Packaging plants stack mixed cartons by hand at the end of the line, and staff get hurt doing it. They need a palletizing robot arm with a vacuum gripper that takes cartons from a conveyor and sets them on pallets flat, on edge or tilted. It must also lay loose cardboard layer sheets between the cartons without a change of tool. Some plants will later fit heavier tools of their own, so the rated payload is well above a carton's weight.

The halls are dusty and are hosed at floor level. Fork trucks move the machine between lines. Its control cabinet is supplied separately. The maker is a machine builder with its own metalworking shop. It cannot grind gear teeth, and special tooling must pay for itself within two years.

| Target or limit | Value |
|---|---|
| Yearly volume | 500 |
| Payload, gripper included | 180 kg |
| Reach, turning axis to wrist centre | 2,702 mm |
| Working area | full circle |
| Swing speed, loaded | at least 110°/s |
| Carton held by suction, fourfold margin | 30 kg |
| Layer sheet, fourfold margin | 3 kg |
| Repeatability | ±0.3 mm |
| Tool face | ISO 9409-1-125-6-M10 |
| Gripper length | at most 1,300 mm |
| Mass, complete | at most 1,400 kg |
| Floor area, anchors included | at most 1.1 × 1.2 m |
| Lowest electrical socket | at least 200 mm above the floor |
| Protection of the arm | IP54 |
| Supply | 400 V three-phase, 5 kVA; air at 6 bar |
| Works cost without cabinet | €35,000 |

---

## What the reach does to the joints

With the tool pointing down, the worst static case is 180 kg at 2,702 mm. The shoulder stands 325 mm ahead of the turning axis, so the payload's lever there is 2.38 m, which gives 4.2 kN m. With estimated masses, the wrist adds 1.6, the elbow group 1.9, and the forearm and lower arm 1.6 kN m. The shoulder must hold about 9.3 kN m.

Hard braking is worse for the floor. I take 24 kN m of tipping moment: 19.3 kN m of drive and balancing torque at the shoulder, plus about 12 kN acting 0.325 m ahead of the turning axis.

## Six axes instead of a linkage

A four-axis arm with parallel rods is simpler and keeps the tool level by itself. It cannot set a carton on edge or tilt it, so I choose six rotary axes in series.

The lower arm is 1,150 mm long. The wrist centre lies 1,225 mm ahead of the elbow and 300 mm above it, which is 1,261 mm in a straight line. With the lower arm 76° forward, 325 + 1,116 + 1,261 gives the 2,702 mm.

## Holding up the shoulder

The shoulder motor gives 28.6 N m. Through 201:1 at 85% efficiency that is 4,886 N m, about half of what the static load asks. A drive of twice the size would cost more and add mass to the turret.

A 28 kN gas spring beside the arm does the work instead. At 76° its line passes 257 mm from the shoulder, so it lifts with 7.2 kN m and leaves about 2.1 kN m to the motor. A stronger spring would hurt the empty robot: with the forearm folded back, this one already pushes the arm up with about 4.2 kN m more than its weight.

The elbow needs no spring. Its load is about 3.4 kN m with the forearm level and the tool pointing down, and its drive gives 4,497 N m.

## Swinging a full circle

At full reach the loaded arm has an inertia of about 2,500 kg m², of which the payload is 1,300. The swing drive peaks at 7,850 N m, so it reaches 125°/s in about 0.7 s. The motor then runs at 2,967 rpm.

All six reducers are bought cycloidal units whose own bearings carry the link, helped at the tilt axis by a ball bearing on the far side. One arc minute of lost motion at the swing axis moves the wrist 0.8 mm, which rules out ordinary planetary gears.

The swing reducer is hollow. Cables and the 8 mm air hose rise through a 90 mm bore instead of wrapping round the outside. A fixed end stop would take its own width out of the circle, so a dog on the turret pushes a lever that swings 17.5° to either side before it is caught.

## Keeping the wrist light

Three 9.8 kg motors at the wrist would load the shoulder with almost 0.7 kN m. They sit above the elbow instead, which about halves that, and drive three concentric shafts of 50, 30 and 15 mm.

The thin shaft turns at 3,578 rpm. Held only at its ends, 1.1 m apart, it would whirl at about 1,500 rpm. Two needle bearings inside the middle shaft raise that to an estimated 4,100 rpm.

Tilt and roll are rated at 1,000 N m and twist at 680 N m. A full 180 kg may therefore sit at most 566 mm from the tilt axis, less a little for the wrist's own weight, and 385 mm from the flange axis.

The forearm is A356 aluminium. Its casting holds about 5.2 dm³, or 14 kg; in iron it would weigh 37 kg. At the step where the tube narrows, the static bending stress is about 11 MPa with the tool pointing down.

## Cartons on one side, sheets on the other

Eighteen 50 mm cups and six 22 mm cups hang from one bar of slotted aluminium profile. With all of them in one plane, the large cups could draw through a porous sheet and lift the carton below. I set the two rows at 45° to opposite sides, and the wrist tips the bar to the row it needs.

At 85 kPa the large cups pull 18 × 166.9 = 3,004 N. With a fourfold margin that is 77 kg. On edge, a handbook friction of 0.5 halves it to 38 kg; cups of 38 mm would hold only 22 kg there, short of 30. The small ones pull 194 N, or 4.9 kg with the same margin. Six ejectors each feed three large cups and one small one, and the cup stems close by themselves when uncovered, so the idle row does not waste the vacuum.

## Iron where shape pays, plate where it does not

The base, turret, lower arm, elbow casing, wrist body and tilting housing each join round seats, bolt circles and hollows in one stiff body. Welded versions would need many fitted pieces in every machine. At 500 a year, patterns for sand casting should pay back, and the cost aim settles it. The base is cast iron; the other five are ductile iron, which stands shock better. Cores form the hollows, outer walls have draft, and 3 mm of stock is left on milled faces.

The riser is straight box section and plate, so it is welded without a pattern. Its four pads are milled to one plane after welding, because the heat moves them. Sheet covers, cable brackets and cup discs are laser-cut, which needs no dies. Pins, caps and cartridges are turned. Gears come hardened and finished from a gear maker, as the shop cannot grind teeth.

## Harness, assembly and service

Two rectangular sockets at the back of the base take the cabinet's cables. Inside the swing axis the power cables are stripped to loose cores that can twist. The harness then follows a rail on the lower arm to the elbow.

Assembly runs from base to flange: swing reducer, turret, shoulder reducer, lower arm, elbow, forearm, shafts, wrist. Diamond pins and pilots locate the links, and a gauge pin sets each axis to zero. The gas spring is fitted empty and charged in place; it must be emptied before removal. The finished arm is lowered onto the riser's dowels, and the gripper comes last.

## Check against the brief

- **Payload:** met by calculation for static loads with the tool pointing down. With the load stretched outward to the wrist limits above, the elbow needs about 4.5 kN m and has nothing to spare, so it isn't shown to hold until the masses are weighed. In the same way farthest backward, the shoulder would need about 5.2 kN m from its motor, so that pose misses the continuous torque by 0.3 kN m. A limit in the controller, not yet set, must bar a full load from such poses; the swing axis turns to face that side instead, if the buyer agrees.
- **Reach:** met, 2,702 mm.
- **Full circle:** met, ±180°, with the stop 1.5° beyond.
- **Swing speed:** met, 125°/s.
- **Orientation:** met by the six axes, with 130° of tilt either way.
- **Cartons and sheets:** 77 and 4.9 kg calculated for a straight pull with every cup covered; grip on real cardboard, and on cartons held on edge, is to be tested. On edge, friction leaves 38 kg, but the need is missed for deep cartons. With the bar level, the large cups' 3.0 kN acts 48 mm above the lowest lip, which holds 30 kg fourfold only in cartons up to 0.24 m deep. Fourfold, 30 kg takes 8 large cups in a straight pull and 15 on edge, so cartons under 0.43 and 0.81 m along the bar miss the need. The large cups must spread wider across the bar and stand closer along it; how far is to be worked out from the deepest and the shortest carton, which the buyer has to name. The small cups, in one line, hold 3 kg fourfold only within 7 mm of the sheet's middle and need a second row.
- **Repeatability:** to be tested.
- **Tool face:** met, six M10 on a 125 mm circle.
- **Gripper length:** met, 1,176 mm over beams and discs.
- **Mass:** met on an estimate of 1,215 kg; to be weighed.
- **Floor area:** met, 931 × 1,070 mm over the feet, and 950 mm deep with the sockets.
- **Socket height:** met, 272 mm, thanks to the 240 mm riser.
- **Fork truck:** four cast loops fit forks that open to 952 mm between centres, which the buyer has to confirm; their strength, with the robot resting on two of them, is to be worked out.
- **IP54:** to be tested. Joints have O-rings, lip seals or liquid sealant.
- **Supply:** 400 V and 6 bar are met; 5 kVA isn't shown. The swing drive alone peaks at 17 kW (7,850 N m at 125°/s), so the draw over a real cycle must be calculated, then tested.
- **Volume:** patterns, laser-cut sheet and bought gears suit 500 a year; whether the patterns pay back within two years is still to be costed.
- **Cost:** not costed, which must be done before release. Castings, the gas spring and die-free sheet parts serve it.

I see some weak spots, and two must go. The thin shaft runs only about 13% below its estimated whirling speed. That speed must be calculated with both shafts bending, and a needle bearing added if it drops. The wrist axes drag one another, so they cannot all run at full speed together. The end stops are meant for an axis that is already braking, and must be inspected after a fast hit. They miss the need to catch a loaded axis at full speed unaided. They must be resized for it, and may grow heavier: their stroke and force are to be worked out for each axis, and the floor anchors are still to be checked for the blow. At the swing it is about 8 kJ: 7.4 from 3,100 kg m² with the load stretched outward, the rest from motor and gears. The tilting housing has only 3.5 mm of metal under four blind holes; the flange there must be checked for strength, or thickened. The installer leads air and valve current along the forearm, and the gripper has no vacuum sensor. The gripper must sense a fading grip at the cups themselves, and hold the carton until the arm has stopped. It misses both needs: still to be worked out are how to sense the vacuum on the cup's side of the self-closing stems, how long the arm takes to stop, and how much vacuum must be kept in store for that time.

## Grip and stops not yet redrawn

The model that follows has neither the resized stops, nor the new spread of the cups, nor the grip sensing and stored vacuum. All of these hold up its release.

design.py (build123d, millimetres) builds the pieces and their assembly, and ends with product, the parts list, where each made piece names the folder of its shop programs. Its other words: bodies: what moves as one, the first standing still; joins: how the copies of a body hold; joints: a tree, each at 0 in the pose drawn; loops: pins that close a linkage; couples: gears, screws, belts and cables; followers: pushed along until they touch; order: each copy with the way it comes from, and how far; show: about six seconds of the product at work; stands: false if it is held, hung or bolted down; mounted: what a wall, door or bench holds; pushed: stays until it is moved on; yearly: how many are made in a year; spec: the ratings, loads, sizes and flows of such a product; drives: what moves each axis; tools: tool points with their payload; harnesses: wires and cables with their ends, holds and runs, cut to length. Part 1 of 5:

FILE: design.py
"""Six-axis handling robot, 180 kg payload and 2,702 mm reach, on a riser, with a suction bar.

The pieces of a link are drawn in that link's frame: x forward, y to the motor side, z up.
"""
import math
from dataclasses import dataclass, replace
from functools import cache

from build123d import *


# ---------------------------------------------------------------- axes
RISER_H = 240
SHOULDER = (325, 650)
LOWER_ARM = 1150
ELBOW_RISE = 300
FOREARM = 1225
WRIST = 225
POSE = dict(S=-30, L=-21, U=34, R=0, B=77, T=-12)
TRAVEL = dict(S=(-180, 180), L=(-60, 76), U=(-90, 86), R=(-360, 360), B=(-130, 130), T=(-360, 360))
OVERRUN = 1.5  # degrees past the travel of S, L and U at which a buffer is met
SPEED = dict(S=125, L=115, U=125, R=182, B=175, T=265)
REDUCTION = dict(S=35.6, L=201, U=185, R=60, B=61, T=81)
RATING, OVERLOAD = dict(S=3140, L=4900, U=4500, R=1000, B=1000, T=680), 2.5  # of the reducers in N m, and its factor when speeding up
EFFICIENCY = 0.85

BASE = Pos(0, 0, RISER_H)
TURRET = BASE * Rot(0, 0, POSE["S"])
ARM = TURRET * Pos(SHOULDER[0], 0, SHOULDER[1]) * Rot(0, POSE["L"], 0)
CASING = ARM * Pos(0, 0, LOWER_ARM) * Rot(0, POSE["U"], 0)
ROLL = CASING * Pos(FOREARM, 0, ELBOW_RISE) * Rot(POSE["R"], 0, 0)
FORK = ROLL * Rot(0, POSE["B"], 0)
TOOL = FORK * Pos(WRIST, 0, 0) * Rot(POSE["T"], 0, 0) * Rot(0, -90, 0)
ELBOW = (0, LOWER_ARM)
TUBE_AXIS = (0, ELBOW_RISE)

# ---------------------------------------------------------------- shop sizes
STOCK = 3  # on cast faces that are machined
DRAFT = 1.5
PLAY = 0.04  # off a pilot's diameter
TIGHT = 0.03  # of a press fit
SEATED = 0.005  # on the radius of a bearing's seat, k5 or N7
FLOATING = 0.01  # play on the radius of a seat in which the outer ring slides, G7
LEAD = 0.8  # lead-in chamfer
EDGE_BREAK = 0.3  # on the cut edges that a hand meets; they are drawn sharp
PITCH = {3: 0.5, 4: 0.7, 5: 0.8, 6: 1, 8: 1.25, 10: 1.5, 12: 1.75, 16: 2, 20: 2.5}
CLEAR = {3: 3.4, 4: 4.5, 5: 5.5, 6: 6.6, 8: 9, 10: 11, 12: 13.5, 16: 17.5, 20: 22}
HEAD = {3: 5.5, 4: 7, 5: 8.5, 6: 10, 8: 13, 10: 16, 12: 18, 16: 24, 20: 30}  # ISO 4762
SOCKET = {3: 2.5, 4: 3, 5: 4, 6: 5, 8: 6, 10: 8, 12: 10, 16: 14, 20: 17}
WASHERS = {10: (10.5, 20, 2), 20: (21, 37, 3)}  # ISO 7089, 300 HV
KEYS = {15: (5, 5, 3), 24: (8, 7, 4), 30: (6, 6, 3), 35: (10, 8, 5), 50: (6, 6, 3.5)}  # DIN 6885: width, height, depth; the two tubes take a small key
KEY_LENGTH = 18
SNAP_RINGS = {15: (1.2, 14.4, 1.3, 1.75), 30: (1.5, 29, 1.6, 2.3), 50: (1.5, 49, 1.6, 2.3)}  # snap rings WR: thickness, the groove's diameter and width, height
RING_LAND = 2.5  # from a snap ring to its shaft's end
SHAFT_LEAD = (0.4, 1)  # depth and length of the ground lead-in on a hardened shaft
DOWEL_LENGTH = 20
DIAMOND_LENGTH, DIAMOND_LAND = 22, 2  # a diamond pin with such lands takes up 0.06 or more either way in its distance from the pilot
DIAMOND_PRESS = 0.02  # its shank is ground to p6, for a hole reamed H7; in blind holes it ends 0.5 short of each floor
SHIM = 0.5  # DIN 988; the fitter picks 0.3 to 0.7 for the backlash of a mitre pair or the preload of its bearings

WAYS = {"+X": Vector(1, 0, 0), "-X": Vector(-1, 0, 0), "+Y": Vector(0, 1, 0),
        "-Y": Vector(0, -1, 0), "+Z": Vector(0, 0, 1), "-Z": Vector(0, 0, -1)}
SKETCH_PLANES = {"X": Plane.YZ, "Y": Plane.XZ, "Z": Plane.XY}
CUT = Mode.SUBTRACT


# ---------------------------------------------------------------- sketches and features
def point(axis, level, at=(0, 0)):
    """The point at level along an axis; at is (y, z), (x, z) or (x, y)."""
    return SKETCH_PLANES[axis[-1]].from_local_coords(tuple(at)) + WAYS["+" + axis[-1]] * level


def facing(way, level, at=(0, 0), turn=0):
    """The place whose z points along way, and whose x lies at the angle turn in that axis's sketch plane."""
    return Location(Plane(point(way, level, at), x_dir=point(way, 0, polar(1, turn)), z_dir=WAYS[way]))


def aimed(at, y, angle):
    """The place at (x, z) and y whose z points at that angle from +x toward +z."""
    return Pos(point("Y", y, at)) * Rot(0, 90 - angle, 0)


def up(z):
    return Pos(0, 0, z)


def sign(way):
    return 1 if way[0] == "+" else -1


def opposite(way):
    return ("-" if way[0] == "+" else "+") + way[1]


def polar(r, angle, at=(0, 0)):
    return at[0] + r * math.cos(math.radians(angle)), at[1] + r * math.sin(math.radians(angle))


def ring(r, count, first=0, at=(0, 0)):
    return [polar(r, first + k * 360 / count, at) for k in range(count)]


def grid(firsts, seconds):
    return [(a, b) for a in firsts for b in seconds]


def oblong(a0, a1, b0, b1, r=0):
    return [(a0, b0, r), (a1, b0, r), (a1, b1, r), (a0, b1, r)]


def both_sides(half):
    """Corners mirrored about the sketch's first axis."""
    return [(a, -b, *r) for a, b, *r in half] + half[::-1]


def outline(corners):
    """A polygon; a corner's third number is its radius."""
    with BuildSketch() as sketch:
        with BuildLine():
            Polyline(*[c[:2] for c in corners], close=True)
        make_face()
        for a, b, r in [c for c in corners if len(c) > 2 and c[2]]:
            fillet(sketch.vertices().sort_by_distance((a, b, 0))[0], r)
    face = sketch.face()
    return face if face.normal_at().Z > 0 else -face


def disc(d, at=(0, 0)):
    return Face(Wire.make_circle(d / 2, Plane((*at, 0))))


def pad(sketch, axis, start, end, draft=0, edge=0, mode=Mode.ADD):
    """Extrudes a sketch from one level to another, with draft and a radius round its far edge."""
    face = outline(sketch) if isinstance(sketch, list) else sketch
    plane = SKETCH_PLANES[axis]
    with BuildPart() as boss:
        extrude(face, abs(end - start), taper=draft)
        if edge:
            fillet(boss.faces().sort_by(Axis.Z)[-1].edges(), edge)
        if plane.z_dir.dot(WAYS["+" + axis]) * (end - start) < 0:
            mirror(about=Plane.XY, mode=Mode.REPLACE)
    add(Pos(point(axis, start)) * plane.location * boss.part, mode=mode)


def chamfered(profile):
    """The corners of a half section (radius, level); a corner's third number is its chamfer."""
    corners = []
    for before, corner, after in zip([profile[-1], *profile], profile, [*profile[1:], profile[0]]):
        here = Vector(corner[:2])
        ends = [here + (Vector(p[:2]) - here).normalized() * corner[2] for p in (before, after)] if len(corner) > 2 else [here]
        corners += [(round(p.X, 4), round(p.Y, 4)) for p in ends]
    return corners


def spin(profile, axis="Z", at=(0, 0), mode=Mode.ADD, blend=False):
    """Revolves a half section about an axis. Third numbers are chamfers, or radii with blend."""
    face = facing("+" + axis, 0, at) * (Plane.XZ * outline(profile if blend else chamfered(profile)))
    revolve(face, Axis(point(axis, 0, at), WAYS["+" + axis]), mode=mode)


def sleeve(bore, d, start, end, lead=0):
    """The half section of a plain ring."""
    edge = (lead,) if lead else ()
    return [(bore / 2, start), (d / 2, start, *edge), (d / 2, end, *edge), (bore / 2, end)]


def grooved(d, start, end, rings):
    """The outside of a ground shaft's half section: a lead-in at each end, and a groove for the snap ring that starts at each of rings."""
    (t, groove, width, *_), (depth, length) = SNAP_RINGS[d], SHAFT_LEAD
    steps = [(r / 2, z + (t + side * width) / 2) for z in rings for r, side in ((d, -1), (groove, -1), (groove, 1), (d, 1))]
    return [(d / 2 - depth, start), (d / 2, start + length), *steps, (d / 2, end - length), (d / 2 - depth, end)]


@dataclass
class Holes:
    """Holes sunk from the face at level, which looks along way: drilled, flat (counterbores), reamed or tapped."""
    way: str
    level: float
    points: list
    d: float
    depth: float
    kind: str = "drilled"
    through: bool = False

    @property
    def core_depth(self):
        return self.depth + (0 if self.through else {"tapped": 2 * PITCH.get(self.d, 0), "reamed": 0.5}.get(self.kind, 0))

    def solids(self):
        hole = Solid.make_cylinder(self.d / 2, self.depth, Plane((0, 0, -self.depth)))
        if self.core_depth > self.depth:
            core = self.d - (PITCH[self.d] if self.kind == "tapped" else 0.2)
            hole = hole.fuse(Solid.make_cylinder(round(core + 0.01, 1) / 2, self.core_depth, Plane((0, 0, -self.core_depth))))
        return [facing(self.way, self.level, p) * hole for p in self.points]

    def threads(self):
        return [{"male": False, "d": self.d, "pitch": PITCH[self.d], "from": list(point(self.way, self.level, p)),
                 "to": list(point(self.way, self.level - sign(self.way) * self.depth, p))} for p in self.points]


@dataclass
class Slanted:
    """Holes whose own frame is turned in the piece; they are drilled in a jig."""
    frame: Location
    holes: Holes

    def solids(self):
        return [self.frame * solid for solid in self.holes.solids()]


@dataclass
class Seat:
    """A machined bore or round face, open toward way, whose floor is at level.

    cored: what is hollow already; spigot: what stays; behind: it is bored from its far end, in one set-up with the seats there.
    """
    way: str
    level: float
    d: float
    depth: float
    at: tuple = (0, 0)
    cored: float = 0
    spigot: float = 0
    lead: float = 0
    through: bool = False
    behind: bool = False

    def solids(self):
        r, top = self.d / 2, self.depth
        mouth = [(r, top - self.lead), (r + self.lead, top)] if self.lead else [(r, top)]
        with BuildPart() as room:
            spin([(self.spigot / 2, 0), (r, 0), *mouth, (self.spigot / 2, top)])
        return [facing(self.way, self.level, self.at) * room.part]


@dataclass
class Flat:
    """A machined face at level, within these corners. rim: how far in from them there is metal."""
    way: str
    level: float
    corners: list
    depth: float = STOCK + 1
    rim: float = 0
    radius: float = 10

    def solids(self):
        with BuildPart() as room:
            pad([(*c[:2], self.radius) for c in self.corners], self.way[1], self.level, self.level + sign(self.way) * self.depth)
        return [room.part]


@dataclass
class Bolts:
    """Socket screws whose heads look along way; they clamp grip onto the face at level, through a washer of that thickness."""
    way: str
    level: float
    points: list
    d: int
    length: int
    grip: float
    washer: float = 0

    @property
    def under_head(self):
        return self.level + sign(self.way) * self.grip

    def tapped(self, through=0):
        depth = through or math.ceil(self.length - self.grip - self.washer + 1.6 * PITCH[self.d])
        return Holes(self.way, self.level, self.points, self.d, depth, "tapped", bool(through))

    def clear(self):
        return Holes(self.way, self.under_head, self.points, CLEAR[self.d], self.grip, through=True)

    def sunk(self, depth):
        d = WASHERS[self.d][1] + 3 if self.washer else HEAD[self.d] + (2 if self.d > 8 else 1)
        return Holes(self.way, self.under_head + sign(self.way) * depth, self.points, d, depth, "flat")

    def places(self):
        return [facing(self.way, self.under_head, p) * up(self.washer) for p in self.points]


@dataclass
class Plugs(Bolts):
    """Grease plugs that lie flush in the face at level."""
    d: int = 8
    length: int = 10
    grip: float = 0

    def bores(self, length):
        return Holes(self.way, self.level, self.points, 6.8, length, through=True)

    def ports(self, length):
        return [self.bores(length), self.tapped()]


@dataclass
class Dowel:
    """A dowel that clocks a joint about its pilot: tight in the face at level, which looks along way, and a slip fit in the face that meets it."""
    way: str
    level: float
    at: tuple
    d: int = 10
    length: int = DIAMOND_LENGTH
    depth: float = DIAMOND_LENGTH / 2
    pilot: tuple = (0, 0)

    def tight(self):
        return Holes(self.way, self.level, [self.at], self.d, self.depth, "reamed")

    def slip(self, through=0):
        return Holes(opposite(self.way), self.level, [self.at], self.d + 0.03, through or self.depth, "reamed", bool(through))

    def place(self):
        """Its x points away from the pilot."""
        away = Vector(self.at) - Vector(self.pilot)
        return facing(self.way, self.level, self.at, math.degrees(math.atan2(away.Y, away.X))) * up(-self.length / 2)


def cut(*features):
    if features:
        add([solid for feature in features for solid in feature.solids()], mode=CUT)


@dataclass
class Sheet:
    """A laser-cut blank: corners, round holes (d, points), windows, and bends (x, angle) along its y."""
    t: float
    corners: list
    holes: tuple = ()
    windows: tuple = ()
    bends: tuple = ()
    taps: tuple = ()

    @property
    def radius(self):
        return 1.5 * self.t

    def allowance(self, angle):
        return math.radians(abs(angle)) * (self.radius + 0.43 * self.t)

    def flat(self):
        with BuildSketch() as blank:
            add(outline(self.corners) if isinstance(self.corners, list) else disc(self.corners))
            for d, points in self.holes:
                with Locations(*points):
                    Circle(d / 2, mode=CUT)
            for window in self.windows:
                add(outline(window), mode=CUT)
        return blank.face()

    def hinge(self, x, angle):
        return Axis((x - self.allowance(angle) / 2, 0, self.t + self.radius if angle > 0 else -self.radius), (0, -angle, 0))

    def panel(self, count):
        """Where the blank lies after that many bends."""
        place = Location()
        for x, angle in self.bends[:count]:
            centre = self.hinge(x, angle).position
            place *= Pos(centre) * Rot(0, -angle, 0) * Pos(-centre) * Pos(-self.allowance(angle), 0, 0)
        return place

    def part(self):
        with BuildPart() as blank:
            extrude(self.flat(), self.t, dir=(0, 0, 1))
            cut(*[Holes("+Z", self.t, points, d, self.t, "tapped", True) for d, points in self.taps])
        if not self.bends:
            return blank.part
        edges = [-2000, *[x + side * self.allowance(angle) / 2 for x, angle in self.bends for side in (-1, 1)], 2000]
        with BuildPart() as bent:
            for k, (start, end) in enumerate(zip(edges[::2], edges[1::2])):
                panel = blank.part & Solid.make_box(end - start, 4000, 3 * self.t, Plane((start, -2000, -self.t)))
                add(self.panel(k) * panel)
                if k < len(self.bends):
                    edge = panel.faces().filter_by(Axis.X).sort_by(Axis.X)[-1]
                    add(self.panel(k) * Solid.revolve(edge, abs(self.bends[k][1]), self.hinge(*self.bends[k])))
        return bent.part


def setback(t, angle=90):
    """How far a bend's outside corner lies beyond its bend line."""
    return 2.5 * t * math.tan(math.radians(angle / 2)) - Sheet(t, []).allowance(angle) / 2


@dataclass
class Turned:
    """A piece turned about z: its half section, holes, a keyed bore, and teeth (module, count, from, to)."""
    profile: list
    holes: tuple = ()
    keyed: int = 0
    teeth: tuple = ()

    def part(self):
        levels = [p[1] for p in self.profile]
        with BuildPart() as piece:
            spin(self.profile)
            if self.teeth:
                module, count, start, end = self.teeth
                gap = Solid.extrude(Pos(0, 0, start) * tooth_gap(module, count), (0, 0, end - start))
                add([Rot(0, 0, (k + 0.5) * 360 / count) * gap for k in range(count)], mode=CUT)
            if self.keyed:
                half = KEYS[self.keyed][0] / 2
                pad(oblong(0, keyway_top(self.keyed), -half, half), "Z", min(levels), max(levels), mode=CUT)
            cut(*self.holes)
        return piece.part


BACKLASH = 0.05  # off each ground tooth


def keyway_top(d):
    return d / 2 + KEYS[d][1] - KEYS[d][2] + 0.3


def tooth_gap(module, count):
    """The gap between two involute teeth of 20 degrees, on +x."""
    pitch, base = module * count / 2, module * count / 2 * math.cos(math.radians(20))
    root, tip = pitch - 1.25 * module, pitch + 1.15 * module

    def involute(r):
        pressure = math.acos(min(base / r, 1))
        return math.tan(pressure) - pressure

    def flank(r, side):
        return polar(r, side * math.degrees(math.pi / 2 / count + BACKLASH / 2 / pitch + involute(r) - involute(pitch)))

    start = max(base, pitch - module)
    with BuildSketch() as gap:
        with BuildLine():
            for side in (1, -1):
                ThreePointArc(flank(start, side), flank((start + tip) / 2, side), flank(tip, side))
            Polyline(flank(start, 1), flank(root, 1), flank(root, -1), flank(start, -1))
            Line(flank(tip, 1), flank(tip, -1))
        make_face()
    return gap.face()


def tip_radius(module, count):
    return module * (count + 2) / 2


def meshing(count, other_count, other_turn, direction):
    """The turn of a gear that stands in that direction from the one it meshes with."""
    return direction + 180 + 180 / count - (other_turn - direction) * other_count / count


def machined(skin, room, features):
    """A casting: its outer body, less its cored room, with its seats and holes."""
    with BuildPart() as piece:
        add(skin)
        if room:
            add(room, mode=CUT)
        cut(*features)
    return piece.part


# ---------------------------------------------------------------- sizes: motors
@dataclass
class Motor:
    """An AC servo motor; its flange lies on z = 0 and its shaft points to -z."""
    square: int
    flange: int
    pilot: float
    circle: int
    screw: int
    screw_length: int
    shaft: int
    shaft_length: int
    stator_end: int
    brake_end: int
    cap: int
    length: int
    rated: float
    peak: float

    def bolts(self, way, level, at, turn=0):
        return Bolts(way, level, ring(self.circle / 2, 4, 45 + turn, at), self.screw, self.screw_length, self.flange)


MAIN_MOTOR = Motor(180, 18, 114.3, 200, 12, 35, 35, 79, 140, 198, 92, 238, 28.6, 71)
WRIST_MOTOR = Motor(130, 12, 110, 145, 8, 25, 24, 79, 105, 145, 76, 180, 9.6, 28)
SHAFT_SHOULDER = 30  # from a motor's flange to its pinion

# ---------------------------------------------------------------- sizes: riser and base
RISER_X, RISER_Y, RISER_PLATE = 740, 830, 20
RISER_TUBE, RISER_WALL = 100, 5
# The base stands on four pads that pass through the riser's top; they are milled to one plane, tapped and reamed after welding
PAD_SPAN, PAD_T, PAD_RISE, PAD_STOCK = (175, 265), 50, 5, 5
BASE_DOWELS = [Dowel("+Z", 0, (a, a), 16, 40, 21) for a in (246, -246)]
FOOT_X, FOOT_Y, FOOT_T, FOOT_AT = 245, 270, 15, (343, 400)
BASE_X, BASE_Y, BASE_T = 610, 540, 32
DRUM_R, DRUM_H = 237, 185
BOX_BACK, BOX_FRONT, BOX_Y, BOX_H = -448, -305, 258, 238
LID_AT, LID_Z = (-378, -160), 241
LEVER_AT, LEVER_Z, LEVER_T = (-405, 0), 262, 20
LEVER_HALF, LEVER_SWING, LEVER_BORE = 22, 17.5, 24
BUSH_SPIGOT = 12
LEVER_PLAY = 1.2  # under the collar of the bush; the plate as rolled may be 0.9 thicker
BUSH_TOP, BUSH_SINK = LEVER_T + 4, 10.5  # the pivot screw lies sunk in its bush, under the sweep of the forklift brackets
# The dog under the turret swings the lever until a pad meets its block.
DOG = both_sides([(236, 23, 5), (262, 23, 5), (274, 15, 5)])  # square flanks pick up the lever's tip, and bevels lie flat on it at the stops
FRONT_PAD_X, FRONT_PLATE_Z = 268, 105
FRONT_PLATE_PLACE = aimed((FRONT_PAD_X - FRONT_PLATE_Z * math.tan(math.radians(DRAFT)), FRONT_PLATE_Z), 0, DRAFT)
FRONT_BOLTS = Bolts("+Z", 0, grid((-41, 41), (-41, 41)), 5, 10, 2)
# Each axis is homed by a gauge pin through two reamed holes, which line up at its zero.
S_ZERO_AT = (-298, 130)
BASE_BOLTS = Bolts("+Z", 0, grid((-240, 240), (-200, 200)) + grid((-200, 200), (-240, 240)), 20, 80, 30, WASHERS[20][2])
PLATE_Y, PLATE_SEAM, PLATE_Z, PLATE_ROWS = 252, 58, (3, 236), (12, 227)  # two plates shut the connector box
PLATE_BOLTS = Bolts("-X", BOX_BACK, [*grid((90, 165, 240), PLATE_ROWS), (PLATE_Y - 7, BOX_H / 2)], 6, 12, 4)
BOARD_PLATE_BOLTS = replace(PLATE_BOLTS, points=[*grid((-225, -90, 45), PLATE_ROWS), (7 - PLATE_Y, BOX_H / 2)])
LID_BOLTS = Bolts("+Z", LID_Z, grid((LID_AT[0] - 45, LID_AT[0] + 45), (LID_AT[1] - 65, LID_AT[1] + 65)), 5, 10, 4)
LEVER_BOLT = Bolts("+Z", LEVER_Z - BUSH_SPIGOT, [LEVER_AT], 10, 45, BUSH_SPIGOT + BUSH_TOP - BUSH_SINK)
S_CASE_BOLTS = Bolts("+Z", DRUM_H, ring(211, 16, 11.25), 16, 70, 48)
S_PILOT, S_CASE_DOWEL = 390, Dowel("+Z", DRUM_H, polar(211, 0))
CLAMP_BORE, CLAMP_SCREWS, CLAMP_T = 48, 42, 2  # saddle clamps of the harness
TRANSIT_BORE, LINER_BORE, GROMMET_BORE = 25, 34, 16  # of the rubbers that grip the harness
BUNDLE = CLAMP_BORE / 2 + CLAMP_T  # from a clamp's seat to its middle
TUNNEL_FLOOR = 16
BULKHEAD, TRANSIT_D, TRANSIT_AT = (-266, -234), 70, (0, 54)  # a wall and its rubber transit shut the connector box off from the cable well
BASE_TOOLING = Holes("-Z", 0, grid((-140, 140), (-250, 250)), 6.6, BASE_T, through=True)  # for the fixture
BASE_CUTS = [
    Flat("-Z", 0, oblong(BOX_BACK - 60, BASE_X / 2 + 10, -BASE_Y / 2 - 10, BASE_Y / 2 + 5), radius=25), BASE_TOOLING,
    *[dowel.slip() for dowel in BASE_DOWELS],
    Seat("+Z", DRUM_H, 2 * DRUM_R + 4, STOCK + 1, cored=350),
    Seat("+Z", DRUM_H - 13, S_PILOT, 13, cored=350, lead=LEAD), S_CASE_DOWEL.tight(),
    Seat("+Z", LEVER_Z, 64, STOCK + 1, LEVER_AT), Seat("+Z", LEVER_BOLT.level, LEVER_BORE, BUSH_SPIGOT, LEVER_AT, lead=LEAD),
    Holes("+Z", LEVER_Z + LEVER_T + 2, [S_ZERO_AT], 8, 14, "reamed"),
    Flat("+Z", LID_Z, oblong(LID_AT[0] - 64, LID_AT[0] + 60, LID_AT[1] - 84, LID_AT[1] + 84)),
    BASE_BOLTS.sunk(3), replace(BASE_BOLTS.clear(), way="-Z", level=0, depth=BASE_T), S_CASE_BOLTS.tapped(), LID_BOLTS.tapped(), LEVER_BOLT.tapped(),
    Flat("-X", BOX_BACK, oblong(-BOX_Y - 5, BOX_Y + 5, -5, BOX_H + 5), rim=42), Flat("-X", BOX_BACK, oblong(PLATE_SEAM - 14, PLATE_SEAM + 14, 10, BOX_H - 10)),
    PLATE_BOLTS.tapped(), BOARD_PLATE_BOLTS.tapped()]
BASE_JIG = [Slanted(FRONT_PLATE_PLACE, FRONT_BOLTS.tapped())]

# ---------------------------------------------------------------- sizes: stops of L and U
BUFFER_D, BUFFER_H, BUFFER_STUD, STOP_Y = 50, 20, 20, 14
BUFFER_HOLE = Holes("+Z", 0, [(0, 0)], 10, BUFFER_STUD + 3, "tapped")
L_STOP_R, L_LUGS = 216, (180, 22.5)  # the angles of the lower arm's two stop faces


def buffer_seat(angle, side):
    """The seat of a buffer whose face lies on a radius of the shoulder at that angle, and looks toward rising (1) or falling (-1) angles."""
    return aimed(polar(L_STOP_R, angle, SHOULDER), STOP_Y, angle + 90 * side) * up(-BUFFER_H)


def beside(seat, across):
    """The (x, z) of a point on a buffer's seat."""
    corner = (seat * Pos(across, 0, 0)).position
    return corner.X, corner.Z


L_BUFFERS = [buffer_seat(lug - end - side * OVERRUN, side) for lug, end, side in zip(L_LUGS, TRAVEL["L"], (-1, 1))]
# The upper arm comes down on the first buffer of U. The second hangs under a block on the casing and meets the lower arm's back
BLOCK_X, BLOCK_Y, BLOCK_SEAT, BLOCK_UNDER, BLOCK_T = (-155, -85), (4, 62, 118), 160, 170, 34  # y: its tip, its step and its heel
BLOCK_BOLTS = Bolts("+Z", BLOCK_SEAT, grid((-129, -99), (76, 104)), 12, 55, BLOCK_T)
BLOCK_STUD = Holes("-Z", BLOCK_UNDER, [(-128, 32)], BUFFER_HOLE.d, BLOCK_BOLTS.under_head - BLOCK_UNDER, "tapped", True)
BLOCK_CUTS = [Flat("-Z", BLOCK_UNDER, oblong(BLOCK_X[0] - 12, BLOCK_X[1] + 12, BLOCK_Y[0] - 4, BLOCK_Y[1]), BLOCK_UNDER - BLOCK_SEAT + 1), BLOCK_STUD,
              replace(BLOCK_BOLTS.clear(), way="-Z", level=BLOCK_SEAT)]
U_BUFFERS = [aimed((228, 163), STOP_Y, 270), facing("-Z", BLOCK_UNDER, BLOCK_STUD.points[0], 180)]
U_BACK_STOP = up(LOWER_ARM) * Rot(0, TRAVEL["U"][0] - OVERRUN, 0) * U_BUFFERS[1] * up(BUFFER_H)

# ---------------------------------------------------------------- sizes: turret
DECK_UNDER, DECK_TOP, DECK_Y = 305, 352, 245
GEAR_CASE_R, GEAR_CASE_TOP, GEAR_ROOM = 186, 385, 290
S_MODULE, S_PINION, S_WHEEL, S_TEETH = 3, 23, 92, (320, 350)
PINION_ROOM, PINION_BOSS, PINION_FLOOR = 86, 118, S_TEETH[0] - 4
S_MOTOR_TURN, S_MOTOR_Z = 195, 425
S_MOTOR_AT = polar(S_MODULE * (S_PINION + S_WHEEL) / 2, S_MOTOR_TURN)
CABLE_TUBE = 110
CHEEK_IN, CHEEK_CROWN, L_MOTOR_Y, CHEEK_WALL = 70, 135, 105, 18
CHEEK_EDGE = [(-250, 330), (-236, 440), (-160, 595), (-30, 708), (150, 790), (325, 812), (440, 765), (487, 650), (464, 545), (452, 450), (420, 330)]
CHEEK = {  # contour lines of the cheek's outer face, by y
    CHEEK_CROWN: CHEEK_EDGE,
    165: [(-246, 330), (-232, 438), (-156, 590), (-27, 702), (145, 778), (290, 790), (380, 735), (405, 640), (390, 540), (370, 440), (345, 330)],
    195: [(-233, 330), (-217, 430), (-145, 570), (-25, 675), (110, 728), (210, 720), (275, 670), (295, 595), (295, 510), (285, 420), (268, 330)],
    222: [(-188, 330), (-173, 410), (-118, 515), (-28, 590), (60, 620), (125, 610), (170, 575), (190, 520), (195, 460), (194, 395), (188, 330)],
    241: [(-95, 330), (-88, 378), (-66, 436), (-25, 480), (18, 493), (50, 486), (75, 463), (88, 432), (93, 400), (95, 365), (94, 330)]}
CHEEK_SCOOP = [(-300, 0), (170, 0), (170, CHEEK_IN + STOCK), (60, 92, 300), (-300, 175)]
# A web shuts the cheek under the shoulder's ring, and a post fills its front edge; the two tie the ring to the balancer's lug
WEB_X, WEB_Y, CHEEK_POST_X = 190, 95, 400
CHEEK_WEB = [(WEB_X - 4, 0), (500, 0), (500, 260), (CHEEK_POST_X, 260), (CHEEK_POST_X, WEB_Y, 10), (WEB_X, WEB_Y, 6)]
CABLE_HOLE, CABLE_HOLE_D, CABLE_HOLE_Y = (180, 450), 80, 188
PIVOT, PIN_FACE, PIN_D, PIN_SEAT = (390, 382), -82, 45, 55
FORKLIFT_X, FORKLIFT_FOOT = 200, 112
FORKLIFT_BOLTS = Bolts("+Y", DECK_Y, grid((-37, 37), (330,)), 16, 60, 36)
S_OUT_BOLTS = Bolts("-Z", DECK_UNDER, ring(163, 16, S_MOTOR_TURN + 11.25)[1:-1], 16, 150, 128)
S_MOTOR_BOLTS = MAIN_MOTOR.bolts("+Z", S_MOTOR_Z, S_MOTOR_AT, S_MOTOR_TURN)
TUBE_BOLTS = Bolts("+Z", GEAR_CASE_TOP, ring(61.5, 4, 45), 5, 16, 8)
L_MOTOR_BOLTS = MAIN_MOTOR.bolts("+Y", L_MOTOR_Y, SHOULDER)
L_OUT_BOLTS = Bolts("+Y", CHEEK_IN, [polar(116, 90 * k + a, SHOULDER) for k in range(4) for a in (-33, -22, -11, 11, 22, 33)], 12, 40, 22)
S_OUT_DOWEL, L_OUT_DOWEL = Dowel("+Z", DECK_UNDER, polar(166, S_MOTOR_TURN - 180)), Dowel("-Y", CHEEK_IN, polar(116, 270, SHOULDER), pilot=SHOULDER)
GUARD_BOLTS = Bolts("+Z", GEAR_CASE_TOP, grid((-20, 110), (-92,)), 6, 12, 3)
STAND_Z, STAND_RISE = 356, 110
STANDS = [((-180, 106), 180), ((-325, -30), 270), ((-130, -200), 0), ((105, -196), 0)]  # place and heading of the cable clamps on the deck
STAND_BOLTS = Bolts("+Z", STAND_Z, [polar(r, turn, at) for at, turn in STANDS for r in (-13, 13)], 6, 14, 5)
PAD_Y, S_INLET_Z = 250, 372
PAD_TAPS = Holes("+Y", PAD_Y, grid((-45, 45), (418, 468)), 10, 36, "tapped", True)  # for the user's equipment, and for the last fixture
S_INLET, S_OUTLET = Plugs("+Y", PAD_Y, [(0, S_INLET_Z)]), Plugs("+Y", 231, [(0, 210)])  # the outlet is low in the reducer's case
CLIP_BOLTS = Bolts("+Y", PAD_Y, grid((-34, 34), (S_INLET_Z,)), 6, 10, 0)  # for the clip of a grease line
L_INLET = Plugs("+Y", L_MOTOR_Y, [polar(102, 90, SHOULDER)])
L_ZERO_R = 190
TURRET_FEET = grid((-220, 220), (-42, 42))  # the vises hold these in the first set-up, and the second mills them off
TURRET_CUTS = [
    *[Flat("-Z", DECK_UNDER, oblong(x - 32, x + 32, y - 15, y + 15), DECK_UNDER - LEVER_Z) for x, y in TURRET_FEET],
    Seat("-Z", DECK_UNDER, 380, STOCK + 1, cored=GEAR_ROOM - 10), Seat("-Z", DECK_UNDER, PINION_BOSS + 6, STOCK + 1, S_MOTOR_AT),
    Seat("-Z", S_TEETH[1] + 4, GEAR_ROOM, S_TEETH[1] + 4 - DECK_UNDER, cored=GEAR_ROOM - 10, lead=LEAD), S_OUT_BOLTS.tapped(), S_OUT_DOWEL.slip(),
    Holes("-Z", DECK_UNDER - 8, [S_ZERO_AT], 8, 28, "reamed", True),
    Flat("+Z", S_MOTOR_Z, ring(140, 4, S_MOTOR_TURN + 45, S_MOTOR_AT), rim=70),
    Seat("+Z", S_MOTOR_Z - 8, MAIN_MOTOR.pilot, 8, S_MOTOR_AT, 84, lead=LEAD), S_MOTOR_BOLTS.tapped(),
    *[Seat("+Z", STAND_Z, 58, STOCK + 1, at) for at, _ in STANDS], STAND_BOLTS.tapped(),
    Flat("+Z", GEAR_CASE_TOP, [(-44, -112), (140, -112), (140, -60), (75, -20), (60, 60), (20, 70), (-72, 70), (-72, -12)]),
    Seat("+Z", GEAR_CASE_TOP - 27, CABLE_TUBE, 27, cored=100, lead=LEAD, through=True, behind=True), TUBE_BOLTS.tapped(), GUARD_BOLTS.tapped(),
    Seat("-Y", CHEEK_IN, 290, STOCK + 1, SHOULDER, 100), L_OUT_DOWEL.tight(),
    Seat("-Y", L_MOTOR_Y + STOCK, MAIN_MOTOR.pilot, L_MOTOR_Y + STOCK - CHEEK_IN, SHOULDER, 104, lead=LEAD, through=True),
    Seat("-Y", PIN_FACE, 124, STOCK + 1, PIVOT, 30), Seat("-Y", PIN_FACE + PIN_SEAT + 2, PIN_D, PIN_SEAT + 2, PIVOT, 38, lead=LEAD),
    Seat("+Y", L_MOTOR_Y, 250, STOCK + 1, SHOULDER, 100), L_OUT_BOLTS.sunk(16), L_OUT_BOLTS.clear(), L_MOTOR_BOLTS.tapped(),
    Seat("+Y", CABLE_HOLE_Y, CABLE_HOLE_D, 50, CABLE_HOLE, 70, through=True),
    PAD_TAPS, *S_INLET.ports(46), CLIP_BOLTS.tapped(), *L_INLET.ports(L_MOTOR_Y - CHEEK_IN),
    *[Flat(way, sign(way) * DECK_Y, oblong(x - 64, x + 64, 300, 362), 3 * STOCK) for way in ("+Y", "-Y") for x in (-FORKLIFT_X, FORKLIFT_X)],
    *[replace(FORKLIFT_BOLTS, way=way, level=sign(way) * DECK_Y,
              points=[(x + a, z) for x in (-FORKLIFT_X, FORKLIFT_X) for a, z in FORKLIFT_BOLTS.points]).tapped() for way in ("+Y", "-Y")]]
TURRET_JIG = [Slanted(seat, BUFFER_HOLE) for seat in L_BUFFERS]
L_ZERO_CUTS = [Holes("+Y", 132, [polar(L_ZERO_R, 90, SHOULDER)], 8, 36, "reamed", True), Holes("+Y", 132, grid((295, 355), (834,)), 8, 12, "tapped")]
GRIP_BAR_CUTS = [Flat("+Y", 96, oblong(6, 280, 816, 860), 98), Flat("+Y", 96, oblong(107, 155, 793, 828), 37)]
FORKLIFT_CUTS = [Flat("-Y", DECK_Y, oblong(-64, 64, 298, 366)),
                 replace(FORKLIFT_BOLTS.clear(), way="-Y", level=DECK_Y, depth=FORKLIFT_BOLTS.grip + 4), FORKLIFT_BOLTS.sunk(5)]

# ---------------------------------------------------------------- sizes: lower arm
HUB_FACE, HEAD_FACE, ARM_PARTING = 66, 54, STOP_Y
ARM_ROWS = [  # z, half width, y of the balancer side, y of the motor side, their corner radii
    (0, 185, -62, 63, 48, 4), (70, 175, -62, 63, 48, 5), (150, 156, -60, 63, 50, 14), (240, 140, -56, 70, 52, 32),
    (340, 130, -51, 82, 52, 42), (450, 126, -46, 87, 50, 45), (560, 124, -42, 87, 48, 45), (660, 123, -40, 82, 46, 44),
    (750, 123, -39, 66, 45, 38), (840, 124, -40, 52, 46, 28), (930, 128, -45, 51, 50, 20), (1010, 138, -53, 51, 52, 10),
    (1085, 152, -55, 51, 46, 4), (LOWER_ARM, 161, -55, 51, 44, 4)]
ARM_SWAY = 14  # by which the shank's middle lies behind the line of the axes
ARM_PIN = (0, 715)
COVER_Y, COVER_D = 52, 132
RAIL_FOOT_Y, RAIL_Y, RAIL_T, RAIL_X = -52, -174, 5, -34
RAIL_CLAMPS = (340, 780)
L_PILOT, U_PILOT, U_SPIGOT = 270, 250, 80
L_CASE_BOLTS = Bolts("-Y", 10, [p for k, p in enumerate(ring(152, 36, -5)) if k % 9], 12, 70, 50)
U_POCKETS = (30, 150, 270)
U_OUT_BOLTS = Bolts("-Y", -22, [polar(r, a + b, ELBOW) for a in U_POCKETS for r, b in [*grid((99,), (-21, -7, 7, 21)), *grid((76,), (-9, 9))]], 12, 35, 16)
COVER_BOLTS = Bolts("+Y", COVER_Y, ring(57, 4, 45, ARM_PIN), 5, 10, 2)
RAIL_BOLTS = Bolts("-Y", RAIL_FOOT_Y, grid((RAIL_X - 22, RAIL_X + 22), (892,)), 8, 16, RAIL_T)
L_CASE_DOWEL, U_OUT_DOWEL = Dowel("-Y", L_CASE_BOLTS.level, polar(152, 265)), Dowel("+Y", U_OUT_BOLTS.level, polar(95, 90, ELBOW), pilot=ELBOW)
U_ZERO_R, U_ZERO_WAY = 195, 243
# the grease outlets of L and U; those of U lie between the carrier's spigot and its O-ring
ARM_PLUGS = Plugs("-Y", ARM_ROWS[0][2], grid((-60, 60), (-60,))), Plugs("-Y", ARM_ROWS[-1][2], grid((-35, 35), (LOWER_ARM - 35,)))
GREASE_WAYS = Holes("+Y", -41, ARM_PLUGS[0].points, 6.8, 22, through=True), Holes("+Y", U_OUT_BOLTS.level, ARM_PLUGS[1].points, 6.8, 34, through=True)
HEAD_PLUG, HEAD_PLUG_PLACE = Plugs("+Z", ARM_ROWS[-1][1] - 0.5, [(0, 0)]), aimed(ELBOW, -7, 130)
ARM_JIG = [Slanted(HEAD_PLUG_PLACE, holes) for holes in HEAD_PLUG.ports(32)]
ARM_FEET = ARM_ROWS[0], ARM_ROWS[-1]  # where the vises hold a foot in the first set-up, which the second mills off
ARM_CUTS = [
    Seat("+Y", HUB_FACE, 360, STOCK + 1, cored=310), Seat("+Y", L_CASE_BOLTS.level, 328, HUB_FACE - L_CASE_BOLTS.level, cored=316, lead=LEAD),
    Seat("+Y", L_CASE_BOLTS.level, 320, STOCK + 1, cored=256), Seat("+Y", -6, L_PILOT, 16, cored=256, lead=LEAD), L_CASE_DOWEL.slip(),
    Seat("+Y", HEAD_FACE, 328, STOCK + 1, ELBOW, 290), Seat("+Y", U_OUT_BOLTS.level, 236, STOCK + 1, ELBOW),
    Seat("+Y", 10, 298, HEAD_FACE - 10, ELBOW, 288), Seat("+Y", U_OUT_BOLTS.level - 5, U_SPIGOT, 5, ELBOW, lead=LEAD), U_OUT_DOWEL.tight(),
    Holes("+Y", HUB_FACE + STOCK, [(0, L_ZERO_R)], 8, 10, "reamed"), Holes("+Y", HUB_FACE + STOCK, grid((-22, 22), (204,)), 6, 9, "tapped"),
    Holes("+Y", HEAD_FACE + STOCK, [polar(U_ZERO_R, U_ZERO_WAY, ELBOW)], 8, 10, "reamed"),
    Holes("+Y", HEAD_FACE + STOCK, [polar(U_ZERO_R + r, U_ZERO_WAY + a, ELBOW) for r, a in grid((0, 15), (-6, 6))], 6, 9, "tapped"),
    Seat("+Y", COVER_Y, COVER_D + 4, STOCK + 1, ARM_PIN, 90), COVER_BOLTS.tapped(),
    Flat("+Y", ARM_PARTING - 1, oblong(-50, 50, -ARM_ROWS[0][1] - 22, -ARM_ROWS[0][1]), 36),
    Seat("-Y", PIN_FACE, 92, STOCK + 1, ARM_PIN, 30), Seat("-Y", PIN_FACE + PIN_SEAT + 2, PIN_D, PIN_SEAT + 2, ARM_PIN, 38, lead=LEAD),
    *[Flat("-Y", y, oblong(-50, 50, z - 16, z + 16), y - PIN_FACE + STOCK) for z, _, y, *_ in ARM_FEET],
    Flat("-Y", RAIL_FOOT_Y, oblong(RAIL_X - 46, RAIL_X + 46, 862, 914)), RAIL_BOLTS.tapped(),
    L_CASE_BOLTS.sunk(23), L_CASE_BOLTS.clear(), U_OUT_BOLTS.sunk(18), U_OUT_BOLTS.clear(),
    *[plug.tapped() for plug in ARM_PLUGS]]

# balancer: a gas spring between the turret's lug and the arm's pin; it goes on and comes off empty, and is charged in place
EYE_IN, EYE_OUT = -88, -152
BALANCER_Y = (EYE_IN + EYE_OUT) / 2
BALANCER_SHORT, BALANCER_LONG, CYLINDER_END = 745, 995, 635
ARM_PIN_AT = polar(ARM_PIN[1], 90 - POSE["L"], SHOULDER)
BALANCER_LENGTH = math.dist(PIVOT, ARM_PIN_AT)
BALANCER = TURRET * Pos(PIVOT[0], 0, PIVOT[1]) * Rot(0, math.degrees(math.asin((ARM_PIN_AT[0] - PIVOT[0]) / BALANCER_LENGTH)), 0)
PIN_END = EYE_OUT - 0.2
PIVOT_BOLT = Bolts("-Y", PIN_END, [PIVOT], 12, 25, 5)
CAP_BOLTS = Bolts("-Y", EYE_OUT, ring(53, 6, 30), 5, 10, 4)
ARM_PIN_BOLT = Bolts("-Y", PIN_END, [ARM_PIN], 12, 45, PIN_END - RAIL_Y + RAIL_T)

# ---------------------------------------------------------------- sizes: elbow casing and forearm
RING_R, CASING_IN, U_MOTOR_Y, U_MOTOR_TURN, LOBE_Y = 165, 58, 130, 127, 222
MOUNT_BACK, MOUNT_FACE, CASING_FRONT = 150, 176, 305
W_MODULE, W_PINION, W_WHEEL, W_WIDTH = 2, 30, 62, 14
T_PINION, T_WHEEL, T_WIDTH = 45, 47, 12  # the T train runs fast and light, and its reducer does nearly all the gearing
WRIST_MOTOR_WAY = dict(R=19, B=133, T=227)  # round the forearm's axis
WRIST_MOTOR_AT = {k: polar(W_MODULE * (W_PINION + W_WHEEL) / 2, a, TUBE_AXIS) for k, a in WRIST_MOTOR_WAY.items()}
WHEEL_STEP = 18
WHEEL_X = {k: MOUNT_BACK + SHAFT_SHOULDER + n * WHEEL_STEP for n, k in enumerate("TBR")}
REAR_BEARING = dict(T=(165, 178), B=(218, 231), R=(256, 272))  # of each long shaft, from and to
MOUNT_EDGE = [(-131, 165, 16), (6, 165, 30), (156, 260, 24), (156, 399, 20), (6, 436, 60), (-131, 436, 16)]
CASING_SIDE = [(-40, -40, 40), (40, -182, 60), (302, 40, 170), (302, 275, 36), (182, 275, 36), (182, 166, 30), (-40, 155, 40)]
SOCKET_PLATE = [(128, 150, 14), (160, 95, 40), (160, 38, 20), (268, 38, 60), (268, 236, 55), (170, 236, 45)]
U_CASE_BOLTS = Bolts("-Y", CASING_IN, ring(137, 24, 7.5), 10, 50, 32)
U_MOTOR_BOLTS = MAIN_MOTOR.bolts("+Y", U_MOTOR_Y, (0, 0), U_MOTOR_TURN)
MOUNT_BOLTS = Bolts("-X", MOUNT_FACE, [(-120, 300), (8, 423), (75, 408), (118, 250), (62, 214), (8, 179)], 8, 30, 17)  # all outside the motors' O-rings
MOUNT_DOWELS = [(42, 416), (90, 232)]
WRIST_MOTOR_BOLTS, CORNER_BOLTS = {}, {}  # the outer screws of each motor pass through the mount and hold its corners down too
for axis, centre in WRIST_MOTOR_AT.items():
    four = WRIST_MOTOR.bolts("-X", MOUNT_BACK, centre)
    outer = [p for p in four.points if math.dist(p, TUBE_AXIS) > 130]
    WRIST_MOTOR_BOLTS[axis] = replace(four, points=[p for p in four.points if p not in outer])
    CORNER_BOLTS[axis] = Bolts("-X", MOUNT_FACE, outer, four.d, 55, four.grip + MOUNT_FACE - MOUNT_BACK)
MOUNT_CORNERS = replace(CORNER_BOLTS["R"], points=[p for bolts in CORNER_BOLTS.values() for p in bolts.points])
WAVE_GAP, WAVE_FREE, WAVE_T = 2, 3.5, 0.8  # behind the floating rear bearings of the B and T shafts, and the free height and strip of the washer there
SOCKET_PLATE_BOLTS = Bolts("+Y", LOBE_Y, [(202, 226), (258, 140), (200, 48), (150, 165)], 5, 10, 2)
BRACKET_X = -156
BRACKET_BOLTS = Bolts("-X", BRACKET_X, grid((76, 104), (142,)), 8, 16, 5)
FOREARM_BOLTS = Bolts("+X", CASING_FRONT, ring(110, 24, 7.5, TUBE_AXIS), 10, 35, 16, WASHERS[10][2])
FOREARM_PILOT, ROOT_FLANGE_R, COLLAR_END, R_PILOT = 150, 125, 985, 150
U_CASE_DOWEL, FOREARM_DOWEL = Dowel("-Y", CASING_IN, polar(136, 0)), Dowel("+X", CASING_FRONT, polar(90, 45, TUBE_AXIS), pilot=TUBE_AXIS)
CASING_PLUG = Plugs("-Y", -134, grid((212,), (215, 365)))
U_INLET, U_DRAIN = Plugs("+Y", U_MOTOR_Y, [polar(104, U_MOTOR_TURN + 180)]), Plugs("+Z", RING_R - 0.5, [(0, 0)])
U_DRAIN_PLACE = aimed((0, 0), 94, 203)
SIDE_RIBS, TOP_RIBS, RIB_TOP = (212, 256), (240, 280), 455
CASING_TOOLING = (Holes("-Y", CASING_IN + STOCK, [polar(157, a) for a in (165, 190, 215)], 8, 66, through=True),
                  Holes("+X", 294, grid((-50, 50), (446,)), 8, 68, through=True))  # for the fixture
CASING_CUTS = [
    Seat("-Y", CASING_IN, 298, STOCK + 1, cored=236), Seat("-Y", CASING_IN + 14, U_PILOT, 14, cored=236, lead=LEAD), U_CASE_BOLTS.tapped(),
    U_CASE_DOWEL.tight(), Holes("-Y", CASING_IN + 5, [polar(U_ZERO_R, U_ZERO_WAY)], 8, 20, "reamed", True), CASING_PLUG.sunk(3), *CASING_PLUG.ports(34),
    Seat("+Y", U_MOTOR_Y, 246, STOCK + 1, cored=100), *U_INLET.ports(U_MOTOR_Y - 98), Holes("+Y", U_MOTOR_Y, [polar(104, U_MOTOR_TURN)], 6, 10, "tapped"),
    Seat("+Y", 98, MAIN_MOTOR.pilot, U_MOTOR_Y - 98, cored=104, lead=LEAD, through=True, behind=True), U_MOTOR_BOLTS.tapped(),
    Flat("+Y", LOBE_Y, oblong(118, 278, -46, 246)), SOCKET_PLATE_BOLTS.tapped(), Holes("+Y", LOBE_Y, grid((182,), (-22, 22)), 6, 10, "tapped"),
    Holes("+Y", 186, grid(SIDE_RIBS, (348, 372)), 8, 12, "tapped"), Holes("+Y", LOBE_Y, grid(SIDE_RIBS, (270, 294, 318)), 8, 12, "tapped"),
    Flat("-X", MOUNT_FACE, [(-134, 162), (7, 162), (159, 258), (159, 402), (7, 439), (-134, 439)], rim=44),
    MOUNT_BOLTS.tapped(), MOUNT_CORNERS.tapped(), Holes("-X", MOUNT_FACE, MOUNT_DOWELS, 8, 11, "reamed"),
    Seat("-X", REAR_BEARING["R"][1], 80 - 2 * SEATED, 26, TUBE_AXIS, 68, lead=LEAD),
    Flat("-X", BRACKET_X, oblong(56, 124, 118, 166)), BRACKET_BOLTS.tapped(),
    Flat("-Y", BLOCK_Y[2] + 1, oblong(BRACKET_X - 16, -68, BLOCK_SEAT, BLOCK_SEAT + 22), BLOCK_Y[2] - BLOCK_Y[1] + 2),  # its side is the stop block's seat
    Seat("+X", CASING_FRONT, 276, STOCK + 1, TUBE_AXIS, 130), Seat("+X", CASING_FRONT - 5, FOREARM_PILOT, 5, TUBE_AXIS, 130, lead=LEAD),
    FOREARM_BOLTS.tapped(), FOREARM_DOWEL.tight()]
CASING_JIG = [Slanted(U_BUFFERS[0], BUFFER_HOLE), BLOCK_BOLTS.tapped(), *[Slanted(U_DRAIN_PLACE, holes) for holes in U_DRAIN.ports(48)],
              Holes("+Z", RIB_TOP, grid(TOP_RIBS, (-25, 25)), 8, 12, "tapped")]
MOUNT_PILOTS = [Seat("-X", MOUNT_FACE, WRIST_MOTOR.pilot, MOUNT_FACE - MOUNT_BACK, at, lead=LEAD, through=True, behind=True) for at in WRIST_MOTOR_AT.values()]
MOUNT_CORNER_HOLES = Holes("+X", MOUNT_FACE, MOUNT_CORNERS.points, CLEAR[8], MOUNT_FACE - MOUNT_BACK, through=True)
WAVE_SEAT = REAR_BEARING["T"][0] - WAVE_GAP

MOUNT_CUTS = [
    Seat("+X", WAVE_SEAT, 55 + 2 * FLOATING, MOUNT_FACE - WAVE_SEAT, TUBE_AXIS, lead=LEAD), Holes("+X", WAVE_SEAT, [TUBE_AXIS], 25, 4, "flat"),
    Holes("+X", MOUNT_FACE, MOUNT_DOWELS, 8.03, 11, "reamed"),
    MOUNT_BOLTS.sunk(9), replace(MOUNT_BOLTS.clear(), way="+X", level=MOUNT_FACE),
    *[replace(WRIST_MOTOR_BOLTS["R"].tapped(), through=inner,
              points=[p for bolts in WRIST_MOTOR_BOLTS.values() for p in bolts.points if (math.dist(p, TUBE_AXIS) < 30) == inner]) for inner in (False, True)]]
R_CASE_BOLTS = Bolts("+X", COLLAR_END, ring(85, 16, 11.25, TUBE_AXIS), 8, 40, 18)
R_CASE_DOWEL = Dowel("+X", COLLAR_END, polar(85, 225, TUBE_AXIS), 8, pilot=TUBE_AXIS)
FOREARM_TOOLING = Holes("-X", CASING_FRONT, ring(110, 4, 0, TUBE_AXIS), 6.6, FOREARM_BOLTS.grip, through=True)  # for the fixture
FOREARM_CUTS = [
    Seat("-X", CASING_FRONT - 4, 260, STOCK + 1, TUBE_AXIS, 120), Seat("-X", CASING_FRONT, 260, 5, TUBE_AXIS, spigot=FOREARM_PILOT - PLAY),
    replace(FOREARM_BOLTS.clear(), way="-X", level=CASING_FRONT), FOREARM_DOWEL.slip(), FOREARM_TOOLING,
    Seat("+X", COLLAR_END, 200, STOCK + 1, TUBE_AXIS, 136), Seat("+X", COLLAR_END - 16, R_PILOT, 16, TUBE_AXIS, 140, lead=LEAD),
    R_CASE_BOLTS.tapped(), R_CASE_DOWEL.tight()]
WASHER_FACE = Seat("+X", FOREARM_BOLTS.under_head, 254, STOCK + 1, TUBE_AXIS, spigot=196)
COLLAR_PAD_Y, HOSE_PAD_X, HOSE_PAD_TOP = 98, (350, 435), ELBOW_RISE + 90  # the hose pad starts clear of the root's fillet
FOREARM_JIG = [Holes(way, sign(way) * COLLAR_PAD_Y, grid((910,), (ELBOW_RISE - 15, ELBOW_RISE + 15)), 6, 12, "tapped") for way in ("+Y", "-Y")]

# ---------------------------------------------------------------- sizes: the three long shafts
BEND_BEARING, MITRE_BACK = 46, 38  # from the crossing of two shafts to their bearings
BEND_TOE, BEND_HEEL, MITRE_TOE = 28, BEND_BEARING + 16, 17.5  # and to the ends of their mitre gears
# Each gear is a keyed push fit, H7 on h6, and goes on cold. Snap rings shut the gears and bearings of B and T in from both sides, and
# the wave washers hold the mitres against their shims. The R shaft has a snap ring before its bearing and the wheel's dog screw behind it.
SHAFT_RINGS = dict(
    R=[REAR_BEARING["R"][1]],
    B=[WHEEL_X["B"] - SNAP_RINGS[30][0], REAR_BEARING["B"][1], FOREARM - BEND_HEEL - SNAP_RINGS[30][0], FOREARM - BEND_TOE],
    T=[REAR_BEARING["T"][0] - SNAP_RINGS[15][0], WHEEL_X["T"] + T_WIDTH, FOREARM + MITRE_TOE - SNAP_RINGS[15][0],
       FOREARM + MITRE_BACK + 11.2])  # the last leaves room for the thickest shim
SHAFTS = dict(R=(50, 6, 235, 950),  # diameter, wall, from, to
              B=(30, 5, SHAFT_RINGS["B"][0] - RING_LAND, SHAFT_RINGS["B"][-1] + SNAP_RINGS[30][0] + RING_LAND),
              T=(15, 0, REAR_BEARING["T"][0] - 4, FOREARM + 53))
SHAFT_KEYS = dict(R=(246, 936), B=(208, FOREARM - BEND_BEARING), T=(179, FOREARM + 28))
# Two sealed needle bearings in the B tube keep the T shaft from whirling; they run on its hardened skin.
NEEDLE_D, NEEDLE_WIDTH, NEEDLE_DEPTH = 21, 16, 130
NEEDLE_AT = SHAFTS["B"][2] + NEEDLE_DEPTH - NEEDLE_WIDTH, SHAFTS["B"][3] - NEEDLE_DEPTH
SHAFT_HOLES = dict(
    R=[Holes("+Y", SHAFTS["R"][0] / 2, [(0, SHAFT_KEYS["R"][0])], 5.6, SHAFTS["R"][1] + 1, through=True)],
    B=[holes for way, end in zip(("-Z", "+Z"), SHAFTS["B"][2:]) for holes in (
        Holes(way, end, [(0, 0)], NEEDLE_D + 0.5, NEEDLE_DEPTH - NEEDLE_WIDTH - 2), Holes(way, end, [(0, 0)], NEEDLE_D - 0.02, NEEDLE_DEPTH, "reamed"))],
    T=[])

# ---------------------------------------------------------------- sizes: wrist
WRIST_BACK, NECK_R, BARREL_R, BARREL_IN, BARREL_OUT, NOSE = -196, 50, 64, -64, 50, 54
DRUM_D, DRUM_FACE, B_SEAT, B_PILOT = 228, -156, -112, 160
SPUR_MODULE, SPUR_TEETH = 2, 28
IDLER_X = SPUR_MODULE * SPUR_TEETH
COUNTER_X = 2 * IDLER_X
SIDE_IN, SIDE_FLOOR, SIDE_FACE, FORK_END, FORK_FLANGE_T, T_PILOT = 54, 72, 96, 158, 24, 100
SIDE_CASE = both_sides([(-76, 42, 14), (-36, 84, 14), (52, 80, 20), (155, 48, 10)])
R_OUT_BOLTS = Bolts("+X", WRIST_BACK, ring(68, 12, 15), 8, 30, 16)
NOSE_BOLTS = Bolts("+X", NOSE, ring(32, 4, 45), 5, 16, 6)
B_OUT_R, B_OUT_COUNT, B_OUT_FIRST = 52, 18, 10  # the first place takes the dowel
B_OUT_BOLTS = Bolts("-Y", BARREL_IN, ring(B_OUT_R, B_OUT_COUNT, B_OUT_FIRST)[1:], 8, 80, 68)
B_CASE_BOLTS, B_FLANGE_T = Bolts("+Y", B_SEAT, ring(88, 16, 11.25)[1:-1], 8, 40, 26), 16  # the bridge takes the place of two
B_HEAD_FACE = Seat("+Y", B_CASE_BOLTS.under_head, 191, STOCK + 1, cored=B_PILOT)
DRUM_BOLTS = Bolts("-Y", DRUM_FACE, ring(106, 8), 6, 12, 3)
TRUNNION_BOLTS = Bolts("+Y", BARREL_OUT, ring(30, 6, 30), 5, 30, SIDE_FLOOR - BARREL_OUT)
COUNTER_BOLTS = replace(TRUNNION_BOLTS, points=ring(30, 6, 30, (COUNTER_X, 0)))
IDLER_BOLT = Bolts("+Y", 90.7, [(IDLER_X, 0)], 6, 12, 1.9)
IDLER_HOLE = Holes("+Y", SIDE_FLOOR, IDLER_BOLT.points, 14, SIDE_FLOOR - SIDE_IN, "reamed", True)
SIDE_BOLTS = Bolts("+Y", SIDE_FACE, both_sides([(-66, 37), (-31, 74), (50, 70), (143, 42)]), 6, 16, 7)
T_CASE_BOLTS = Bolts("+X", FORK_END, grid((-86, 86), (-59, 59)), 12, 25, 11)
FLANGE_D, FLANGE_T, TOOL_PILOT, TOOL_RECESS = 160, 22, 80, 8  # ISO 9409-1-125-6-M10: 160 h8 outside, recess 80 H7
FLANGE_SPIGOT, T_CARRIER_R, T_CASE_FRONT = 60, 58, 202
FLANGE_BOLTS = Bolts("-Z", FLANGE_T, ring(50, 12, 15), 8, 25, 13)
R_OUT_DOWEL, B_OUT_DOWEL = Dowel("+X", WRIST_BACK, polar(66, 270), 8), Dowel("-Y", BARREL_IN, polar(B_OUT_R, B_OUT_FIRST), 8)
B_CASE_DOWEL, T_CASE_DOWEL = Dowel("-Y", B_SEAT, polar(88, 0), 8), Dowel("+X", FORK_END, (-86, 0), 8)
FLANGE_DOWEL = Dowel("-Z", FLANGE_T, polar(50, 90), 8)
R_ZERO_R, B_ZERO_AT, T_ZERO_R = 86, (-66, 16), 68
R_PLUGS = [Plugs(way, sign(way) * 94, [(COLLAR_END + 9, ELBOW_RISE)]) for way in ("+Y", "-Y")]
WRIST_PLUGS = [Plugs(way, sign(way) * 57, [(-4, -10)]) for way in ("+Z", "-Z")]
B_INLET, B_OUTLET = Plugs("-Y", DRUM_FACE - 15, [polar(78, 14)]), Plugs("+Z", B_PILOT / 2, [(0, -77)])
COVER_PLUGS = Plugs("+Y", SIDE_FACE + 22, [(70, -34), (52, 0), (70, 34)])
BRIDGE_PLUGS = [Plugs(way, sign(way) * 48, [(COUNTER_X, -32)]) for way in ("+Z", "-Z")]
T_PLUGS = [Plugs(way, sign(way) * 75, [(184, 0)]) for way in ("+Z", "-Z")]
WRIST_PORTS = [plug.tapped(15) for plug in WRIST_PLUGS]
BRIDGE_PORTS = [holes for plug in BRIDGE_PLUGS for holes in plug.ports(23)]
WRIST_CUTS = [
    Seat("-X", WRIST_BACK, 200, STOCK + 1, cored=66), Seat("-X", -BEND_BEARING, 80, 26, cored=76), Seat("-X", -22, 75, BEND_BEARING - 22, cored=71),
    R_OUT_DOWEL.slip(), Holes("-X", WRIST_BACK, [(0, R_ZERO_R)], 6, R_OUT_BOLTS.grip, "reamed", True),
    Seat("-X", WRIST_BACK + 8, 86, 8, cored=78, lead=LEAD), replace(R_OUT_BOLTS.clear(), way="-X", level=WRIST_BACK),
    Seat("+X", NOSE, 83, STOCK + 1, cored=40), Seat("+X", 32, 52, NOSE - 32, cored=44, lead=LEAD, through=True), NOSE_BOLTS.tapped(),
    Seat("-Y", BARREL_IN, 134, STOCK + 1, cored=66), Seat("-Y", -BEND_BEARING, 80, -BEND_BEARING - BARREL_IN, cored=70, lead=LEAD), B_OUT_BOLTS.tapped(),
    Seat("-Y", -22, 75, BEND_BEARING - 22, cored=70), B_OUT_DOWEL.tight(),
    Holes("+Y", BARREL_OUT, [B_ZERO_AT], 6, 7, "reamed"), Holes("+Y", 86, grid((WRIST_BACK + 8,), (-22, 22)), 5, 8, "tapped"),
    Seat("+Y", BARREL_OUT, 160, STOCK + 1, cored=40), Seat("+Y", 32, 50, BARREL_OUT - 32, cored=42, lead=LEAD, through=True, behind=True),
    TRUNNION_BOLTS.tapped()]
FORK_TOOLING = Holes("-Y", DRUM_FACE, [polar(106, a) for a in (112.5, 247.5)], 8, 60, through=True)  # for the fixture
